We stock tooling for take-out robots and sell it to injection moulding shops. We invite offers for a yearly contract for a size 30 pneumatic sprue gripper with two swinging fingers. It lifts sprues, runners and light mouldings out of the open mould.

One stock item must suit both frames our customers own. One has an 8 mm holder for an M10 x 1 thread, with a locknut tightened to 11 N m. The other is a flat plate that ends above the jaws, with two M4 screws 17 mm apart. The robot has one 6 x 4 mm air hose, and venting it must release the work. Sprues come out hot, and robots are taught by eye. Worn gripping faces must be changed at the machine by hand.

The maker should be a small precision firm with sawing, turning, milling, grinding, welding and bench assembly. It should have outside suppliers for castings, sheet metal, plastics, rubber, springs, heat treatment, coatings and catalogue parts.

| Need | Target |
|---|---|
| Volume | 1,500 a year, in monthly batches |
| Works cost | 30 euros at most |
| Load carried at 6 bar | 90 g |
| Torque at each finger, 6 bar | 0.6 N m |
| Air supply | 2 to 8 bar |
| Time to grip | 0.8 s |
| Clear opening | 28 mm or more |
| Work | runners from 3 mm, mouldings from 12 mm |
| Sprue off centre | 1 mm |
| Reach below the body | 30 mm or more |
| Length, width, depth on the threaded mount, open, with hose fitting | 125 x 70 x 25 mm at most |
| Mass | 125 g at most |
| Sprue surface | 120 °C |
| Knock at a fingertip | 100 N |
| Life, gripping faces excepted | 1,000,000 cycles |

# The design

**What the pinch has to hold**

A 90 g runner weighs 0.88 N. It is nipped near the fingertips, 46 mm below the pivots, where 0.6 N m gives 0.6 / 0.046 = 13 N at each finger. With a friction coefficient of only 0.1, for a surface with release agent on it, two faces hold 2 x 13 x 0.1 = 2.6 N. That is about three times the weight, and the surplus is there for the robot's acceleration.

The harder loads are 8 bar in the cylinder, a 100 N knock at a fingertip and the pull of the locknut.

**Two pistons instead of one**

The obvious layout is one piston in line with the mount, working both fingers through a wedge or links. It moves the fingers in step, so a sprue 1 mm off centre is dragged across while it is still fast in the mould. It also shares its force. With the same leverage it needs an 18.4 mm bore to match two of 13 mm, and with 1.5 mm walls the body becomes 21.4 mm thick instead of 16.

I put two opposed pistons in one 13 mm cross bore and let air in between them. Each pushes its own finger's tail outward. When one finger touches first, the other piston goes on taking air until both faces touch. At the hard stop each gripping face, midway across its tip, just reaches the centre line, so a 3 mm runner may stand nearly 1.5 mm off.

The bore area is 133 mm², which gives 80 N at 6 bar and 106 N at 8 bar. The finger's nose bears 18 mm above the pivot when open and 14.9 mm when closed. The closed end is the worse: 80 x 14.9 = 1.19 N m, less 0.19 for the return spring, leaves 1.0 N m. I estimate 0.7 after friction, still to be measured.

**Fingers cranked round the body**

The pivots are 21 mm apart and each finger swings 20.5 degrees. The finger cranks outward at the body's lower end, so the jaws open to 32.3 mm between the tooth tips while the piston moves only 6 mm. The tips reach 36.5 mm below the body.

One of the two weakest sections is the neck above the jaw plate, about 3.6 mm thick and 8.2 mm wide. A 100 N knock acts 27.8 mm below it: 2,780 N mm / 17.6 mm³ = 158 MPa. The same knock puts about 170 MPa in the arm just above the pivot. Aluminium 7075-T6 yields at about 500 MPa. Steel would also hold, at nearly three times the weight, and the 125 g limit rules it out for the fingers and body.

When open, the tail rests on its slot's floor. When closed, a flat below the pivot meets the body's web. That second stop matters when the gripping pads are off, because it keeps each piston's seal groove 2.5 mm inside the end of the bore.

**One spring opens both**

With a single hose, a spring must do the opening. Two springs, one from each finger to the web, would have about 6 mm of length each unless the web were pocketed. One spring through the web has 27.6 mm when open and 22.4 mm when closed, and loads both fingers alike.

It is 0.8 mm music wire, 5.8 mm outside, with 22 active coils and a free length of 39.5 mm. At 1.52 N/mm it gives 18 N open and 26 N closed. It acts 7 mm below the pivots, so it pushes each piston home with 18 x 7 / 18 = 7 N. That is little, so the pistons carry lip seals; I expect an O-ring to drag too much.

**A face for hot sprues**

Polyurethane grips well but softens near the 120 °C of a fresh sprue. Silicone stands about 200 °C, so the pads are silicone. Small teeth cover the face. A shallow trough along the pad steadies a sprue, and a vee across it takes mouldings. When the outer teeth meet, about 1.4 mm is still open in the middle, so a 3 mm runner is squeezed first.

**A body in one with its stem**

A separate steel stem would be stronger, but it needs a sealed thread below the top face, just where the front air inlet crosses, 4.8 mm down. I turn stem and body as one piece of 6061-T6.

At 11 N m the nut pulls with 11 / (0.18 x 0.010) = 6.1 kN. Beside the M5 inlet the stem's section is 39.8 mm² at the thread root, so the tension is at most 154 MPa. With the thread's torsion I estimate 175 MPa, against a yield of 240.

For the flat plate there are two 4.5 mm holes at 17 mm pitch and a second M5 inlet in the front face. Hose barb and plug change places. A 3 mm airway joins both inlets to the cylinder. One stroke takes 2 x 133 x 6 = 1.6 cm³ of compressed air, about 14 cm³ of free air at 8 bar. In 0.8 s that is 1.1 l/min, so small ports suffice.

A 6 mm hole also passes through the centre, 1 mm clear of the bore.

**Processes for 1,500 a year**

A die-cast body would need a die paid for by 1,500 shots a year, and its bore, slots and pin holes would still be machined. So the body is turned from bar to 32 mm and then milled, with 30 mm across its side flats. The slots' corners have a radius of 2.2 mm so that a small end mill can cut them from the side. The fingers are milled from flat bar, and left and right are the same piece. Both are tumbled and anodised.

The pistons are turned brass, softer than the coated bore, so the cheaper piece wears. Aluminium pistons would save about 18 g, but bare aluminium galls more readily than brass.

The pads are compression moulded with their fastenings in one piece. Dowels, seals, nut, barb and plug are catalogue parts, and the spring comes from a coiler.

**Assembly and pad changes**

The plug and its seal go in first. The greased pistons enter from each side, then the first finger with its pad, and its dowel. The spring is pushed through the web and compressed by the second finger, whose dowel closes the assembly. Nut, washer and barb follow.

A pad has four rubber studs with bulbs that pull through the jaw plate, so it is changed by hand. A piston or spring can be reached only by driving out a dowel.

**Check against the brief**

- **Cost:** not costed. Machine hours and suppliers' prices must be added up against the 30 euros before we offer. Bar stock instead of a die, identical fingers, one spring, screwless pads and catalogue parts serve it.
- **Volume:** the processes suit monthly batches.
- **Load and torque:** to be tested. The torque estimate is 0.7 N m closed, and 0.6 holds three times the weight.
- **Air supply:** to be tested at both ends. At 2 bar a closed finger has 26.5 x 14.9 = 0.39 N m against 0.19 of spring, so it should close, but I do not count on it to carry 90 g.
- **Grip time:** to be tested.
- **Opening:** met, 32.3 mm against 28.
- **Work sizes:** met by geometry for 3 mm runners. Mouldings of 12 mm are to be tested: in the middle of the vee the teeth are still about 11 mm apart in one row and 12.7 in the next when the pads' tips first touch, so a round one is hardly squeezed there. The vee, 2.3 mm deep, must be made shallower before that test.
- **Off centre:** met, nearly 1.5 mm on the thinnest runner against 1.
- **Reach:** met, 36.5 mm open and about 35.7 mm at the gripping edge when closed, against 30.
- **Envelope:** met, 109.3 x 61.8 x 20 mm against 125 x 70 x 25. With the hose on the front inlet, the barb stands about 12 mm proud of the face.
- **Mass:** estimated at 110 g, to be weighed. The brass pistons are a quarter of it.
- **Heat:** the silicone is suitable, at about 200 °C against 120; heat reaching the nitrile seals is to be tested.
- **Knock:** the finger has nearly a threefold margin on yield; the whole gripper is to be tested.
- **Mounts and hose:** the threads, holes and barb match. The stem has margin at 11 N m on dry threads, 175 MPa against 240, but almost none at 15. Grease raises the pull, so the fitting instructions must forbid it.
- **Life:** to be tested. The spring works up to 800 MPa, with an estimated fatigue factor of 1.2.

The weakest point is opening on poor grease. The spring's push on a piston may then fall to about 5 N, which is also my upper guess for seal drag. That leaves no margin, so before release it needs a seal of lower drag, or a stronger spring with its fatigue worked out again. The unlinked fingers do not centre the work, and they repeat exactly only at their stops; the buyer must tell us whether his drop-off points allow that. Loss of air drops the load, which follows from releasing by venting. This hazard stays open: we have to ask whether the robot stops on low pressure and people are kept clear below. The pivots have no dust covers, so the life test must include dust, and covers must be added if the pivots wear.

design.py (build123d, millimetres) builds the pieces and their assembly, and ends with product, the parts list, where each made piece names the folder of its shop programs. Its other words: bodies: what moves as one, the first standing still; joins: how the copies of a body hold; joints: a tree, each at 0 in the pose drawn; stops: copies that meet at the end of a range; followers: pushed along until they touch; springs: their two ends; order: each copy with the way it comes from, and how far; show: about six seconds of the product at work; stands: false if it is held, hung or bolted down; mounted: what a wall, door or bench holds; part_of: the larger machine; carries: the load of its use; yearly: how many are made in a year; spec: the ratings, loads, sizes and flows of such a product; drives: what moves each axis; tools: tool points with their payload.

FILE: design.py
"""Single-acting pneumatic sprue gripper, size 30: two opposed pistons close two cranked fingers, one spring opens them."""

from math import cos, pi, radians, sin, sqrt, tan

from build123d import *


# Body: a bar turned in one with its stem, with two milled faces. A drop is measured down from its top face.
BODY_D = 32
BODY_T = 16
BODY_H = 44.5
BODY_W = 30  # across the side flats
RIM_CHAMFER = 0.3
EDGE_CHAMFER = 0.2  # along the top of each face, and round the lip of the lower end
FLAT_DROP = 11.5  # the side flats begin here
FLAT_RUNOUT = 30  # degrees
FLAT_R = 5
END_FLAT = 8  # straight middle of the lower end
END_R = 16.5
STEP_H = 3.5
STEP_DEPTH = 2.5  # the back is stepped like the front
STEP_SLOPE = 30  # degrees
MOUNT_D = 4.5  # clearance for M4 screws, ISO 273 medium
MOUNT_PITCH = 17
MOUNT_DROP = 4.4
CENTRE_D = 6
CENTRE_DROP = 28.5
HOLE_CHAMFER = 0.2
PIVOT_PITCH = 21
PIVOT_DROP = 33
PIN_SEAT_D = 2.97  # reamed: the dowel is pressed into both cheeks
PIN_CHAMFER = 0.3

# Cylinder and finger slots
BORE_D = 13  # H7, straight through for both pistons
BORE_DROP = 18  # level with the fingers' noses when the jaws are closed
LEAD_IN_L = 0.4  # below the slot's floor; the cone runs on through the cheeks and eases the seal in
LEAD_IN_ANGLE = 30  # degrees
SLOT_W = 8.15
SLOT_R = 2.2
SLOT_DROP = 8
SLOT_FLOOR = 14  # from the middle; the tail rests here when open
POCKET_FLOOR = 7  # room for the finger's boss
POCKET_DROP = 26
STOP_DROP = 38.5  # below this the web is the closed stop
GUIDE_D = 6.5  # guides the spring through the web

# Stem
STEM_D = 10  # M10 x 1, for the holder on the tooling frame
STEM_PITCH = 1
STEM_ALLOWANCE = 0.07  # the thread is cut this much under size (6e), and is 6g once anodised
STEM_H = 16
STEM_CHAMFER = 0.7
NECK_D = 8.7
NECK_H = 3
NECK_R = 0.6  # at the root, inside the holder's hole

# Two like air ports, in the stem and in the front face: the barb goes in either, the plug in the other
PORT_D = 5  # M5 x 0.8
PORT_PITCH = 0.8
PORT_DRILL = 4.2
PORT_TAP_DEPTH = 6.5
PORT_DRILL_DEPTH = 9
PORT_DROP = 4.8
PORT_SEAT_D = 8.8
PORT_SEAT_DEPTH = 0.3
AIRWAY_D = 3  # down the stem, across the front port and into the middle of the cylinder
DRILL_POINT = 118  # degrees

# Finger, from its pivot: x outward, z toward the tail
SWING = 20.5  # degrees from open to the hard stop
GRIP_SWING = 20  # the pads' tips are pressed together here, before the stop
ARM_T = 8
ARM_CHAMFER = 0.3  # leads the arm into its slot
ARM_CHAMFER_END = -15
PIVOT_D = 3.03  # reamed: runs greased on the dowel
BOSS_R = 3
BOSS_SLOPE = 30  # degrees
TAIL_L = 22.5
TAIL_TIP = 0.8
TAIL_TIP_R = 0.4
NOSE_X = 3  # the nose reaches into the cylinder's mouth when the finger is open
NOSE_Z = 18
NOSE_R = 2.5  # slides on the piston's flat end, bearing across its whole width
NOSE_UPPER = 20  # degrees from upright
NOSE_LOWER = 25  # degrees from upright: more than the swing, so that only the nose meets the piston
RELIEF_X = 5.6
RELIEF_R = 4.2
BACK_X = 9.1
BACK_Z = 11.5
BACK_R = 16
CRANK_Z = -8.2
CRANK_R = 7
SHOULDER_Z = -16
SHOULDER_R = 7
STOP_Z = -9.3  # the flat above this lies on the web when the finger is closed
KNEE_X = 2.1
KNEE_Z = -12.7
KNEE_R = 1.5
THROAT_Z = -17.6
THROAT_R = 4.2
JAW_X = 11.2  # the face that carries the pad
JAW_T = 3.5
JAW_W = 20
JAW_L = 26.5
JAW_CORNER_R = 1
JAW_ROOT_R = 3
FINGER_L = 48
SPRING_ARM = 7  # below the pivot
CUP_D = 6.35  # ball-ended seat: bears the spring all round at any angle
CUP_X = 2  # the ball's centre, outward of the pivot: makes room for a long spring

# Pad
PAD_T = 5
PAD_HOLLOW = 2.3  # a vee across the pad, for mouldings 10 mm thick or more; runners and sprues are nipped at the tips
PAD_HOLLOW_L = 19
PAD_TROUGH = 0.8  # along the pad: steadies a sprue, and is shallow enough to nip one 3 mm thick
PAD_TROUGH_W = 17
TOOTH_PITCH = 2.7
TOOTH_ROWS = 10
TOOTH_COLUMNS = 7
TOOTH_R = 1.1
TOOTH_H = 0.6
STUD_PITCH_Z = 13.5
STUD_PITCH_Y = 10.5
STUD_D = 2.4  # slips through its hole, to be pulled home from behind
STUD_L = 5.7
STUD_TIP_D = 0.8
STUD_TIP_L = 0.8
STUD_HOLE_D = 2.5
STUD_CHAMFER = 0.4  # leads the bulb into the hole
BULB_D = 3.3  # catches behind the jaw plate
BULB_L = 1.1
BULB_PRELOAD = 0.25  # the stud's neck is this much shorter than the plate is thick

# Piston: brass, softer than the anodised bore in which it runs greased; its flat end pushes the finger's nose
PISTON_D = 12.94
PISTON_L = 13.4
PISTON_CHAMFER = 0.3
PISTON_RIM_R = 0.8
PIP_D = 4  # keeps the chamber open when both pistons are home
PIP_L = 0.3
GROOVE_D = 10  # housing P10, JIS B 2406: 10 x 13 x 2.5
GROOVE_W = 2.5
GROOVE_AT = 2.5
GROOVE_CHAMFER = 0.15

# Return spring: music wire, ends closed and ground, stress-relieved and preset; 18 N open, 26 N closed
SPRING_D = 5.8
SPRING_WIRE = 0.8
SPRING_COILS = 22
SPRING_FREE = 39.5

# Bought pieces
PIN_D = 3  # ISO 8734, m6
PIN_LEAD = 0.5
PIN_LEAD_ANGLE = 15  # degrees
LIP_SEAL_L = 2.1  # U-cup 10 x 13: light enough in drag for the spring to push the piston home
LIP_SPREAD = 0.1  # each free lip stands this far beyond the groove's floor or the bore
LIP_T = 0.5
LIP_L = 1.2
HEEL_PLAY = 0.1
NUT_AF = 14
NUT_T = 3.5
NUT_Z = 8.8  # above the body; in use it clamps the frame's holder against the top face
BARB_AF = 7
BARB_HEX_H = 3.3
BARB_H = 11.3
BARB_D = 5.2  # for a 6 x 4 air hose
BARB_ROOT_D = 4.7
BARB_TIP_D = 3.6
BARB_CONE_L = 3.6
BARB_RAMP_L = 2.2
BARB_BORE = 2.5
BARB_THREAD_L = 6
WASHER_D = 8
WASHER_T = 1.2
PLUG_HEAD_D = 7
PLUG_HEAD_H = 1.5
PLUG_AF = 3  # hexagon key, ISO 2936
PLUG_MOUTH_D = 3.9
PLUG_SOCKET_DEPTH = 2
PLUG_POINT_D = 2.8  # the cone in the socket's floor
PLUG_L = 5
PLUG_SEAL_D = 8.6
PLUG_SEAL_T = 1
SEAL_SQUEEZE = 0.2  # of both bonded seals, until their steel cores bear

# Worked out from the above
TOP = FINGER_L + PIVOT_DROP
PIVOT_X = PIVOT_PITCH / 2
STOP_FLOOR = PIVOT_X - BOSS_R
TAIL_X = SLOT_FLOOR - PIVOT_X
PISTON_HOME = PIVOT_X + NOSE_X - PISTON_L
JAW_Z = JAW_L / 2 - FINGER_L
NIP_Z = (JAW_L - PAD_HOLLOW_L) / 4  # from the tip to the middle of the land that nips a runner
TROUGH_R = PAD_TROUGH_W**2 / (8 * PAD_TROUGH) + PAD_TROUGH / 2
SPRING_Z = FINGER_L - SPRING_ARM
SPRING_FITTED = PIVOT_PITCH + 2 * CUP_X + sqrt(CUP_D**2 - SPRING_D**2)
BORE_END = SLOT_FLOOR - LEAD_IN_L
MOUTH_D = BORE_D + 2 * (BODY_D / 2 - BORE_END) * tan(radians(LEAD_IN_ANGLE))
PLUG_SEAL_Y = PORT_SEAT_DEPTH + SEAL_SQUEEZE / 2 - BODY_T / 2
PLUG_Y = PLUG_SEAL_Y - PLUG_SEAL_T + SEAL_SQUEEZE / 2
BARB_Z = TOP + STEM_H + WASHER_T - SEAL_SQUEEZE
STROKE, GRIP_STROKE = ((NOSE_X + NOSE_R) * (cos(radians(angle)) - 1) + NOSE_Z * sin(radians(angle)) for angle in (SWING, GRIP_SWING))

FROM_BASE = (Align.CENTER, Align.CENTER, Align.MIN)
FROM_TOP = (Align.CENTER, Align.CENTER, Align.MAX)


def rounded_outline(corners):
    """A face through corners (x, y, radius); a radius of 0 leaves the corner sharp."""
    with BuildSketch() as outline:
        with BuildLine():
            Polyline([corner[:2] for corner in corners], close=True)
        make_face()
        for x, y, radius in corners:
            if radius:
                fillet(outline.vertices().sort_by_distance((x, y, 0))[0], radius)
    return outline.sketch


def half_section(points):
    """The half section (radius, z) of a round piece, ready to revolve about Z."""
    with BuildSketch(Plane.XZ) as section:
        with BuildLine():
            Polyline(points, close=True)
        make_face()
    return section.sketch


def point_length(diameter):
    """How far a drill's point runs on past its full diameter."""
    return diameter / 2 / tan(radians(DRILL_POINT / 2))


def end_outline(drop, radius=END_R):
    """The curved lower end at that drop, carried up past the body's top."""
    half, bottom = END_FLAT / 2 + radius, -drop
    return rounded_outline([(-half, 1, 0), (-half, bottom, radius), (half, bottom, radius), (half, 1, 0)])


def flat_outline():
    """The side flats with their run-outs, seen from the front."""
    half, wide = BODY_W / 2, BODY_D / 2 + 0.5
    start = (wide - half) / tan(radians(FLAT_RUNOUT)) - FLAT_DROP
    right = [(half, -BODY_H - 1, 0), (half, -FLAT_DROP, FLAT_R), (wide, start, 0), (wide, 1, 0)]
    return rounded_outline(right + [(-x, z, r) for x, z, r in reversed(right)])


def stem_section():
    """The stem's half section, standing on the body's top face."""
    thread, neck = STEM_D / 2, NECK_D / 2
    return Plane.XZ * rounded_outline([
        (0, -1, 0), (thread, -1, 0), (thread, 0, 0), (neck, 0, NECK_R), (neck, NECK_H, 0), (thread, NECK_H + thread - neck, 0),
        (thread, STEM_H - STEM_CHAMFER, 0), (thread - STEM_CHAMFER, STEM_H, 0), (0, STEM_H, 0),
    ])


def port_section():
    """A tapped port with its drill's point, going down from z = 0."""
    thread, drill = PORT_D / 2, PORT_DRILL / 2
    return half_section([(0, 0), (thread, 0), (thread, -PORT_TAP_DEPTH), (drill, -PORT_TAP_DEPTH), (drill, -PORT_DRILL_DEPTH),
                         (0, -PORT_DRILL_DEPTH - point_length(PORT_DRILL))])


def make_body():
    radius = BODY_D / 2
    lean = STEP_DEPTH * tan(radians(STEP_SLOPE))
    faces = [Plane((0, side * BODY_T / 2, 0), x_dir=(-side, 0, 0), z_dir=(0, side, 0)) for side in (-1, 1)]
    sides = [Plane((0, 0, 0), x_dir=(0, side, 0), z_dir=(side, 0, 0)) for side in (-1, 1)]
    with BuildPart(mode=Mode.PRIVATE) as step:
        with BuildSketch(faces[0]):
            with Locations((0, -BODY_H)):
                Rectangle(BODY_D, BODY_H)
        extrude(amount=-STEP_DEPTH)
        foot = faces[0].offset(-STEP_DEPTH) * end_outline(BODY_H - STEP_H)
        crest = faces[0] * end_outline(BODY_H - STEP_H - lean, END_R - lean)
        loft([foot, crest], ruled=True, mode=Mode.SUBTRACT)
    with BuildPart(mode=Mode.PRIVATE) as port:
        revolve(port_section())
    with BuildPart() as body:
        # Turned bar
        Cylinder(radius, BODY_H, align=FROM_TOP, rotation=(0, 0, 90))
        chamfer(body.edges().sort_by(Axis.Z)[-1], RIM_CHAMFER)
        # Faces, side flats and the stepped, curved end
        extrude(Plane.XZ * flat_outline(), amount=BODY_T / 2, both=True, mode=Mode.INTERSECT)
        extrude(Plane.XZ * end_outline(BODY_H), amount=BODY_T, both=True, mode=Mode.INTERSECT)
        with PolarLocations(0, 2):
            add(step.part, mode=Mode.SUBTRACT)
        # Broken edges: the lips of the lower end, and the top of each face
        for lip in body.faces().filter_by(Axis.Y).group_by(Axis.Z)[0]:
            chamfer(lip.edges().sort_by(Axis.Z)[:3], EDGE_CHAMFER)
        with BuildSketch(Plane.YZ):
            with GridLocations(BODY_T, 0, 2, 1):
                RegularPolygon(EDGE_CHAMFER, 4)
        extrude(amount=radius, both=True, mode=Mode.SUBTRACT)
        # Stem, air ports and airway
        revolve(stem_section())
        with Locations((0, 0, STEM_H)):
            add(port.part, mode=Mode.SUBTRACT)
            Cylinder(AIRWAY_D / 2, STEM_H + BORE_DROP, align=FROM_TOP, mode=Mode.SUBTRACT)
        with Locations(faces[0].offset(-PORT_SEAT_DEPTH)), Locations((0, -PORT_DROP)):
            add(port.part, mode=Mode.SUBTRACT)
            Cylinder(PORT_SEAT_D / 2, PORT_SEAT_DEPTH, align=FROM_BASE, mode=Mode.SUBTRACT)
        # Through holes, chamfered on both faces
        for face in faces:
            with Locations(face):
                with Locations((-MOUNT_PITCH / 2, -MOUNT_DROP), (MOUNT_PITCH / 2, -MOUNT_DROP)):
                    CounterSinkHole(MOUNT_D / 2, MOUNT_D / 2 + HOLE_CHAMFER, counter_sink_angle=90)
                with Locations((0, -CENTRE_DROP)):
                    CounterSinkHole(CENTRE_D / 2, CENTRE_D / 2 + HOLE_CHAMFER, counter_sink_angle=90)
                with Locations((-PIVOT_X, -PIVOT_DROP), (PIVOT_X, -PIVOT_DROP)):
                    CounterSinkHole(PIN_SEAT_D / 2, PIN_D / 2 + PIN_CHAMFER, counter_sink_angle=90)
        # On each side: the finger's slot, the pocket for its boss, the cylinder and the spring's guide
        for side in sides:
            for floor, upper, lower in ((SLOT_FLOOR, SLOT_DROP, BODY_H), (STOP_FLOOR, POCKET_DROP, BODY_H + SLOT_W), (POCKET_FLOOR, POCKET_DROP, STOP_DROP)):
                with BuildSketch(side.offset(floor)):
                    with Locations((0, -upper)):
                        RectangleRounded(SLOT_W, lower - upper, SLOT_R, align=(Align.CENTER, Align.MAX))
                extrude(amount=radius, mode=Mode.SUBTRACT)
            with Locations(side.offset(radius)):
                with Locations((0, -BORE_DROP)):
                    CounterSinkHole(BORE_D / 2, MOUTH_D / 2, radius, counter_sink_angle=2 * LEAD_IN_ANGLE)
                with Locations((0, -PIVOT_DROP - SPRING_ARM)):
                    Hole(GUIDE_D / 2, radius)
    return body.part


def finger_corners():
    """The finger seen from the front, clockwise from the tail's tip: x, z and the corner's radius."""
    swing, boss, upper, lower = radians(SWING), radians(BOSS_SLOPE), radians(NOSE_UPPER), radians(NOSE_LOWER)
    jaw_back = JAW_X + JAW_T
    heel = Vector(-BOSS_R / cos((radians(90) - boss + swing) / 2), 0).rotate(Axis.Z, (SWING + BOSS_SLOPE - 90) / 2)
    nose = Vector(NOSE_X + NOSE_R, NOSE_Z) + Vector(-NOSE_R / cos((upper + lower) / 2), 0).rotate(Axis.Z, (NOSE_LOWER - NOSE_UPPER) / 2)
    return [
        (TAIL_X, TAIL_L, TAIL_TIP_R),
        (TAIL_X + TAIL_TIP, TAIL_L, TAIL_TIP_R),
        (BACK_X, BACK_Z, BACK_R),
        (BACK_X, CRANK_Z, CRANK_R),
        (jaw_back, SHOULDER_Z, SHOULDER_R),
        (jaw_back, -FINGER_L, 0),
        (JAW_X, -FINGER_L, 0),
        (JAW_X, THROAT_Z, THROAT_R),
        (KNEE_X, KNEE_Z, KNEE_R),
        (-(BOSS_R + STOP_Z * sin(swing)) / cos(swing), STOP_Z, KNEE_R),
        (heel.X, heel.Y, BOSS_R),
        (RELIEF_X, BOSS_R / cos(boss) + RELIEF_X * tan(boss), RELIEF_R),
        (RELIEF_X, nose.Y - (RELIEF_X - nose.X) / tan(lower), RELIEF_R),
        (nose.X, nose.Y, NOSE_R),
        (TAIL_X, nose.Y + (TAIL_X - nose.X) / tan(upper), RELIEF_R),
    ]


def finger_plan():
    """The finger seen from outside: the thin arm and the wide jaw plate."""
    root = JAW_L - FINGER_L
    right = [(JAW_W / 2, -FINGER_L, JAW_CORNER_R), (JAW_W / 2, root, JAW_CORNER_R), (ARM_T / 2, root, JAW_ROOT_R), (ARM_T / 2, TAIL_L + 1, 0)]
    return rounded_outline(right + [(-y, z, r) for y, z, r in reversed(right)])


def make_finger():
    outline = Plane.XZ * rounded_outline(finger_corners())
    # The spring's seat: a ball, with a mouth that fans out downward by the swing, so that the coils clear its lip
    with BuildPart(mode=Mode.PRIVATE) as cup:
        with BuildSketch():
            with Locations((-CUP_D / 2, 0)):
                SlotCenterToCenter(CUP_D, CUP_D)
            split(bisect_by=Plane.XZ)
        revolve(axis=Axis.X)
        with BuildSketch(Plane.YZ.rotated((0, -SWING, 0))):
            Circle(CUP_D / 2)
        extrude(amount=-CUP_D)
        with BuildSketch(Plane.XZ):
            Polygon((0, 0), (-CUP_D, 0), (-CUP_D * cos(radians(SWING)), -CUP_D * sin(radians(SWING))), align=None)
        extrude(amount=CUP_D / 2, both=True)
    with BuildPart() as finger:
        # The arm with its broken edges, then the jaw
        extrude(outline, amount=ARM_T / 2, both=True)
        chamfer(finger.faces().filter_by(Axis.Y).edges(), ARM_CHAMFER)
        extrude(split(outline, Plane.XY.offset(ARM_CHAMFER_END), Keep.BOTTOM, Mode.PRIVATE), amount=JAW_W, both=True)
        extrude(Plane.YZ * finger_plan(), amount=JAW_W, both=True, mode=Mode.INTERSECT)
        # Pivot and stud holes
        for side in (-1, 1):
            with Locations(Plane((0, side * ARM_T / 2, 0), z_dir=(0, side, 0))):
                CounterSinkHole(PIVOT_D / 2, PIN_D / 2 + PIN_CHAMFER, counter_sink_angle=90)
        with Locations(Plane((JAW_X, 0, JAW_Z), x_dir=(0, 1, 0), z_dir=(-1, 0, 0))), GridLocations(STUD_PITCH_Y, STUD_PITCH_Z, 2, 2):
            CounterSinkHole(STUD_HOLE_D / 2, STUD_HOLE_D / 2 + STUD_CHAMFER, JAW_T, counter_sink_angle=90)
        # The spring's seat
        with Locations((CUP_X, 0, -SPRING_ARM)):
            add(cup.part, mode=Mode.SUBTRACT)
    return finger.part


def pad_thickness(y, z):
    """From the pad's back to the foot of its teeth."""
    return PAD_T - max(0, PAD_HOLLOW * (1 - 2 * abs(z) / PAD_HOLLOW_L), PAD_TROUGH - TROUGH_R + sqrt(TROUGH_R**2 - y**2))


def make_pad():
    """The origin is the middle of the back; the teeth face -X and the studs +X."""
    radius, bulb, end = STUD_D / 2, JAW_T - BULB_PRELOAD, JAW_T + STUD_L
    with BuildPart(mode=Mode.PRIVATE) as stud:
        revolve(half_section([(0, 0), (radius, 0), (radius, bulb), (BULB_D / 2, bulb), (BULB_D / 2, JAW_T), (radius, bulb + BULB_L),
                              (radius, end - STUD_TIP_L), (STUD_TIP_D / 2, end), (0, end)]))
    with BuildPart() as pad:
        with BuildSketch(Plane.YZ):
            RectangleRounded(JAW_W, JAW_L, JAW_CORNER_R)
        extrude(amount=-PAD_T)
        with BuildSketch(Plane.XZ):
            Polygon((-PAD_T, -PAD_HOLLOW_L / 2), (PAD_HOLLOW - PAD_T, 0), (-PAD_T, PAD_HOLLOW_L / 2), align=None)
        extrude(amount=JAW_W, both=True, mode=Mode.SUBTRACT)
        with Locations((PAD_TROUGH - PAD_T - TROUGH_R, 0, 0)):
            Cylinder(TROUGH_R, JAW_L, rotation=(0, 0, 180), mode=Mode.SUBTRACT)
        grid = [place.position for place in GridLocations(TOOTH_PITCH, TOOTH_PITCH, TOOTH_COLUMNS, TOOTH_ROWS).local_locations]
        with Locations([(TOOTH_R - TOOTH_H - pad_thickness(y, z), y, z) for y, z, _ in grid]):
            Sphere(TOOTH_R, rotation=(0, 90, 0))
        with Locations(Plane.YZ), GridLocations(STUD_PITCH_Y, STUD_PITCH_Z, 2, 2):
            add(stud.part)
    return pad.part


def make_piston():
    """The pip stands on z = 0 and the end that pushes the nose looks up."""
    radius, groove_end = PISTON_D / 2, GROOVE_AT + GROOVE_W
    with BuildPart() as piston:
        revolve(half_section([
            (0, 0), (PIP_D / 2, 0), (PIP_D / 2, PIP_L), (radius - PISTON_CHAMFER, PIP_L), (radius, PIP_L + PISTON_CHAMFER), (radius, GROOVE_AT),
            (GROOVE_D / 2, GROOVE_AT), (GROOVE_D / 2, groove_end), (radius, groove_end), (radius, PISTON_L), (0, PISTON_L),
        ]))
        rims = piston.edges().filter_by(GeomType.CIRCLE).group_by(SortBy.RADIUS)[-1]
        chamfer(rims.filter_by_position(Axis.Z, GROOVE_AT, groove_end), GROOVE_CHAMFER)
        fillet(piston.faces().sort_by(Axis.Z)[-1].outer_wire().edges(), PISTON_RIM_R)
    return piston.part


def make_spring():
    with BuildPart() as spring:
        Cylinder(SPRING_D / 2, SPRING_FITTED, align=FROM_BASE)
        Hole(SPRING_D / 2 - SPRING_WIRE)
    return spring.part


def make_pivot_pin():
    radius = PIN_D / 2
    end = radius - PIN_LEAD * tan(radians(PIN_LEAD_ANGLE))
    with BuildPart() as pin:
        revolve(half_section([(0, 0), (end, 0), (radius, PIN_LEAD), (radius, BODY_T - PIN_LEAD), (end, BODY_T), (0, BODY_T)]))
    return pin.part


def make_piston_seal():
    """Drawn free. The lips end on z = 0 and face the air."""
    inner, outer = GROOVE_D / 2 - LIP_SPREAD, BORE_D / 2 + LIP_SPREAD
    heel_in, heel_out = GROOVE_D / 2 + HEEL_PLAY, BORE_D / 2 - HEEL_PLAY
    with BuildPart() as seal:
        revolve(half_section([(inner, 0), (inner + LIP_T, 0), ((inner + outer) / 2, LIP_L), (outer - LIP_T, 0), (outer, 0),
                              (heel_out, LIP_L), (heel_out, LIP_SEAL_L), (heel_in, LIP_SEAL_L), (heel_in, LIP_L)]))
    return seal.part


def bonded_seal(bore, outside, thickness):
    with BuildPart() as ring:
        Cylinder(outside / 2, thickness, align=FROM_BASE)
        Hole(bore / 2)
    return ring.part


def make_barb_washer():
    return bonded_seal(PORT_D, WASHER_D, WASHER_T)


def make_plug_seal():
    return bonded_seal(PORT_D, PLUG_SEAL_D, PLUG_SEAL_T)


def hexagon(across_flats, height):
    """A hexagon on z = 0 with its corners turned off at 30 degrees on both faces."""
    face, corner = 0.49 * across_flats, 0.6 * across_flats
    rise = (corner - face) * tan(radians(30))
    with BuildPart() as block:
        revolve(half_section([(0, 0), (face, 0), (corner, rise), (corner, height - rise), (face, height), (0, height)]))
        with BuildSketch():
            RegularPolygon(across_flats / 2, 6, major_radius=False)
        extrude(amount=height, mode=Mode.INTERSECT)
    return block.part


def make_locknut():
    with BuildPart() as nut:
        add(hexagon(NUT_AF, NUT_T))
        Hole(STEM_D / 2)
    return nut.part


def make_hose_barb():
    """The hexagon's underside lies on z = 0."""
    barb, thread, lip = BARB_D / 2, PORT_D / 2, BARB_H - BARB_CONE_L
    with BuildPart() as fitting:
        add(hexagon(BARB_AF, BARB_HEX_H))
        revolve(half_section([
            (0, -BARB_THREAD_L), (thread - PORT_PITCH / 2, -BARB_THREAD_L), (thread, PORT_PITCH / 2 - BARB_THREAD_L), (thread, 0), (barb, 0),
            (barb, lip - BARB_RAMP_L), (BARB_ROOT_D / 2, lip), (barb, lip), (BARB_TIP_D / 2, BARB_H), (0, BARB_H),
        ]))
        Hole(BARB_BORE / 2)
    return fitting.part


def make_plug():
    """The head's underside lies on z = 0."""
    with BuildPart() as plug:
        Cylinder(PLUG_HEAD_D / 2, PLUG_HEAD_H, align=FROM_BASE)
        chamfer(plug.edges().sort_by(Axis.Z)[-1], HOLE_CHAMFER)
        Cylinder(PORT_D / 2, PLUG_L, align=FROM_TOP)
        chamfer(plug.edges().sort_by(Axis.Z)[0], PORT_PITCH / 2)
        with BuildSketch(Plane.XY.offset(PLUG_HEAD_H)):
            RegularPolygon(PLUG_AF / 2, 6, major_radius=False)
        extrude(amount=-PLUG_SOCKET_DEPTH, mode=Mode.SUBTRACT)
        with Locations((0, 0, PLUG_HEAD_H)):
            Cone(0, PLUG_MOUTH_D / 2, point_length(PLUG_MOUTH_D), align=FROM_TOP, mode=Mode.SUBTRACT)
        with Locations((0, 0, PLUG_HEAD_H - PLUG_SOCKET_DEPTH)):
            Cone(0, PLUG_POINT_D / 2, point_length(PLUG_POINT_D), align=FROM_TOP, mode=Mode.SUBTRACT)
    return plug.part


if __name__ == "__main__":
    finger, pad, piston, piston_seal, pin = make_finger(), make_pad(), make_piston(), make_piston_seal(), make_pivot_pin()
    right, left = Location(), Location((0, 0, 0), (0, 0, 180))
    at_pivot = Location((PIVOT_X, 0, FINGER_L))
    at_jaw = at_pivot * Location((JAW_X, 0, JAW_Z))
    in_bore = Location((PISTON_HOME, 0, TOP - BORE_DROP), (0, 90, 0))
    in_groove = in_bore * Location((0, 0, GROOVE_AT + GROOVE_W - LIP_SEAL_L))
    assembly = Compound(children=[
        Location((0, 0, TOP)) * make_body(),  # Body-1
        Location((0, 0, TOP + NUT_Z)) * make_locknut(),  # Locknut-1
        Location((0, 0, TOP + STEM_H - SEAL_SQUEEZE / 2)) * make_barb_washer(),  # Barb washer-1
        Location((0, 0, BARB_Z)) * make_hose_barb(),  # Hose barb-1
        Location((0, PLUG_SEAL_Y, TOP - PORT_DROP), (90, 0, 0)) * make_plug_seal(),  # Plug seal-1
        Location((0, PLUG_Y, TOP - PORT_DROP), (90, 0, 0)) * make_plug(),  # Plug-1
        *[side * in_bore * piston for side in (right, left)],  # Piston
        *[side * in_groove * piston_seal for side in (right, left)],  # Piston seal
        *[side * at_pivot * finger for side in (right, left)],  # Finger
        *[side * at_jaw * pad for side in (right, left)],  # Pad
        *[Location((x, BODY_T / 2, FINGER_L), (90, 0, 0)) * pin for x in (PIVOT_X, -PIVOT_X)],  # Pivot pin
        Location((-SPRING_FITTED / 2, 0, SPRING_Z), (0, 90, 0)) * make_spring(),  # Spring-1
    ])


def thread(male, d, pitch, start, end):
    return {"male": male, "d": d, "pitch": pitch, "from": start, "to": end}


BRONZE = "#7e5237 anodised aluminium"
WORKING_BAR, MOST_BAR = 6, 8
BORE_AREA = pi * BORE_D**2 / 4
GRIP_SECONDS = 0.8
GRIP_TORQUE = 0.6  # N m at each finger at 6 bar, less spring and friction, as rated; freshly greased it gives 0.7 or more closed and 1 open
PAYLOAD_KG = 0.09
KNOCK = 100  # N at a fingertip
NUT_TORQUE = 11
NUT_FACTOR = 0.18  # torque over pull and diameter, dry
NIP_X = PIVOT_X + JAW_X - pad_thickness(0, NIP_Z - JAW_L / 2)
SIDES = (("right", 1, 1), ("left", -1, 2))  # name, direction along x, number of its copies

# Supply: filtered air, 2 to 8 bar, from the robot's three-port valve through a 6 x 4 hose on the barb. There are no electrics.
product = {
    "name": "Pneumatic sprue gripper, size 30",
    "yearly": 1500,
    "pieces": {
        "Body": {"folder": "body", "material": "aluminium 6061-T6", "finish": BRONZE, "threads": [
            thread(True, STEM_D, STEM_PITCH, [0, 0, NECK_H], [0, 0, STEM_H]),
            thread(False, PORT_D, PORT_PITCH, [0, 0, STEM_H], [0, 0, STEM_H - PORT_TAP_DEPTH]),
            thread(False, PORT_D, PORT_PITCH, [0, PORT_SEAT_DEPTH - BODY_T / 2, -PORT_DROP], [0, PORT_SEAT_DEPTH + PORT_TAP_DEPTH - BODY_T / 2, -PORT_DROP])]},
        "Finger": {"folder": "finger", "material": "aluminium 7075-T6", "finish": BRONZE},
        "Pad": {"folder": "pad", "material": "silicone", "finish": "#1c2490 rubber"},
        "Piston": {"folder": "piston", "material": "brass C360", "finish": "brass"},
        "Spring": {"folder": "spring", "material": "spring steel", "finish": "spring steel"},
        "Pivot pin": {"bought": "hardened dowel pin 3 m6 x 16, steel, ISO 8734", "material": "hardened steel, 60 HRC", "finish": "ground steel", "grams": 0.89},
        "Piston seal": {"bought": "pneumatic piston lip seal 10 x 13 x 2.1, nitrile u-cup, 10 bar", "material": "rubber NBR", "finish": "black rubber", "grams": 0.1},
        "Locknut": {"bought": "thin locknut M10x1, hexagon 14, 3.5 thick, nickel-plated steel", "material": "steel", "finish": "nickel", "grams": 2.6,
                    "threads": [thread(False, STEM_D, STEM_PITCH, [0, 0, 0], [0, 0, NUT_T])]},
        "Hose barb": {"bought": "miniature hose barb fitting M5, hose 4 mm, hexagon 7, nickel-plated brass, 10 bar", "material": "brass", "finish": "nickel", "grams": 2.7,
                      "threads": [thread(True, PORT_D, PORT_PITCH, [0, 0, 0], [0, 0, -BARB_THREAD_L])]},
        "Barb washer": {"bought": "bonded sealing washer M5, 5 x 8 x 1.2, red nitrile on a steel core", "material": "rubber NBR", "finish": "#7c3038 rubber", "grams": 0.2},
        "Plug": {"bought": "blanking plug M5 x 5, head 7 x 1.5, hexagon socket 3, nickel-plated steel", "material": "steel", "finish": "nickel", "grams": 1.1,
                 "threads": [thread(True, PORT_D, PORT_PITCH, [0, 0, 0], [0, 0, -PLUG_L])]},
        "Plug seal": {"bought": "bonded sealing washer M5, 5 x 8.6 x 1, nitrile on a steel core", "material": "rubber NBR", "finish": "black rubber", "grams": 0.2},
    },
    "bodies": {
        "body": ["Body-1"],
        **{f"{side} piston": [f"Piston-{n}", f"Piston seal-{n}"] for side, way, n in SIDES},
        **{f"{side} finger": [f"Finger-{n}", f"Pad-{n}"] for side, way, n in SIDES},
    },
    "joins": [
        *[[f"Pivot pin-{n}", "Body-1", "press"] for side, way, n in SIDES],
        *[[f"Pad-{n}", f"Finger-{n}", "snap"] for side, way, n in SIDES],
    ],
    "joints": [
        # A piston's travel ends where its finger meets a stop
        *[{"name": f"{side} piston", "type": "slide", "on": "body", "moves": f"{side} piston",
           "at": [way * SLOT_FLOOR / 2, 0, TOP - BORE_DROP], "axis": [way, 0, 0], "range": [0, STROKE]} for side, way, n in SIDES],
        *[{"name": f"{side} finger", "type": "hinge", "on": "body", "moves": f"{side} finger",
           "at": [way * PIVOT_X, 0, FINGER_L], "axis": [0, way, 0], "range": [0, SWING]} for side, way, n in SIDES],
    ],
    "followers": [{"joint": f"{side} finger", "between": [f"Finger-{n}", f"Piston-{n}"], "toward": -1} for side, way, n in SIDES],
    "stops": [{"joint": f"{side} finger", "at": angle, "between": [f"Finger-{n}", "Body-1"]} for side, way, n in SIDES for angle in (0, SWING)],
    "springs": [{"copy": "Spring-1", "from": ["left finger", [-SPRING_FITTED / 2, 0, SPRING_Z]], "to": ["right finger", [SPRING_FITTED / 2, 0, SPRING_Z]]}],
    # Air drives each piston outward only, and the spring brings it home; the forces are pressure times bore, before friction
    "drives": [{"joint": f"{side} piston", "by": ["Body-1", f"Piston-{n}"], "rated": int(BORE_AREA * WORKING_BAR / 10), "peak": int(BORE_AREA * MOST_BAR / 10),
                "speed": round(STROKE / GRIP_SECONDS)} for side, way, n in SIDES],
    "tools": [{"on": "Pad-1", "at": [NIP_X, 0, NIP_Z], "payload_kg": PAYLOAD_KG}],
    "order": [
        {"put": ["Body-1"]},
        {"put": ["Plug seal-1"], "from": [0, -1, 0], "travel": 5},
        {"put": ["Plug-1"], "from": [0, -1, 0], "travel": 8},
        *[step for side, way, n in SIDES for step in (
            {"group": f"{side} piston", "steps": [{"put": [f"Piston-{n}"]}, {"put": [f"Piston seal-{n}"], "from": [-way, 0, 0], "travel": 8}]},
            {"put": [f"@{side} piston"], "from": [way, 0, 0], "travel": 20},
            {"group": f"{side} finger", "steps": [{"put": [f"Finger-{n}"]}, {"put": [f"Pad-{n}"], "from": [-way, 0, 0], "travel": 12}]})],
        {"put": ["@right finger"], "from": [1, 0, 0], "travel": 12},
        {"put": ["Pivot pin-1"], "from": [0, -1, 0], "travel": 20},
        {"put": ["Spring-1"], "from": [-1, 0, 0], "travel": SPRING_FREE},
        {"put": ["@left finger"], "from": [-1, 0, 0], "travel": 12},
        {"put": ["Pivot pin-2"], "from": [0, -1, 0], "travel": 20},
        {"put": ["Locknut-1"], "from": [0, 0, 1], "travel": 10},
        {"put": ["Barb washer-1"], "from": [0, 0, 1], "travel": 5},
        {"put": ["Hose barb-1"], "from": [0, 0, 1], "travel": 10},
    ],
    "show": [
        {"move": {"right piston": GRIP_STROKE, "left piston": GRIP_STROKE}, "seconds": GRIP_SECONDS},
        {"move": {"right piston": GRIP_STROKE, "left piston": GRIP_STROKE}, "seconds": 1},
        {"move": {"right piston": 0, "left piston": 0}, "seconds": GRIP_SECONDS},
        {"move": {"right piston": 0, "left piston": 0}, "seconds": 0.6},
        {"move": {"right piston": GRIP_STROKE, "left piston": GRIP_STROKE}, "seconds": GRIP_SECONDS},
        {"move": {"right piston": GRIP_STROKE, "left piston": GRIP_STROKE}, "seconds": 1},
        {"move": {"right piston": 0, "left piston": 0}, "seconds": GRIP_SECONDS},
    ],
    "stands": False,
    "mounted": ["Body-1"],  # by its stem; the frame's holder, which the locknut tightens against, is left out
    "part_of": "take-out robot's tooling frame",
    "carries": [{"on": ["Pad-1", "Pad-2"], "newtons": round(9.81 * PAYLOAD_KG, 1)}],
    "spec": {
        "grams": 110,
        "size": [2 * (PIVOT_X + JAW_X + JAW_T + STUD_L), JAW_W, BARB_Z + BARB_H],
        "mates": [["Body-1", "M10x1"]],
        "work": [{"drive": f"{side} piston", "by": "fluid", "out": f"{side} finger", "travel": SWING, "newtons": 1000 * GRIP_TORQUE,
                  "rated": int(BORE_AREA * WORKING_BAR / 10)} for side, way, n in SIDES],
        "loads": [{"in": "Body-1", "bar": MOST_BAR},
                  {"on": "Locknut-1", "newtons": round(1000 * NUT_TORQUE / NUT_FACTOR / STEM_D), "way": [0, 0, 1], "at": [0, 0, TOP + NUT_Z]},
                  *[{"on": f"Pad-{n}", "newtons": round(BORE_AREA * MOST_BAR / 10 * NOSE_Z / (FINGER_L - NIP_Z)), "way": [way, 0, 0],
                     "at": [way * NIP_X, 0, NIP_Z]} for side, way, n in SIDES],
                  {"on": "Finger-1", "newtons": KNOCK, "way": [1, 0, 0], "at": [PIVOT_X + JAW_X, 0, 1]}],
        # From the barb, and from the front port behind its plug; the airway ends between the pistons and vents back the same way
        "flows": [{"of": "air", "bar": MOST_BAR, "in": inlet, "out": [0, 0, TOP - BORE_DROP + (BORE_D + AIRWAY_D) / 2], "bore": 2}
                  for inlet in ([0, 0, BARB_Z + BARB_H - 1], [0, PLUG_Y + PLUG_L + 1.5, TOP - PORT_DROP])],
    },
}
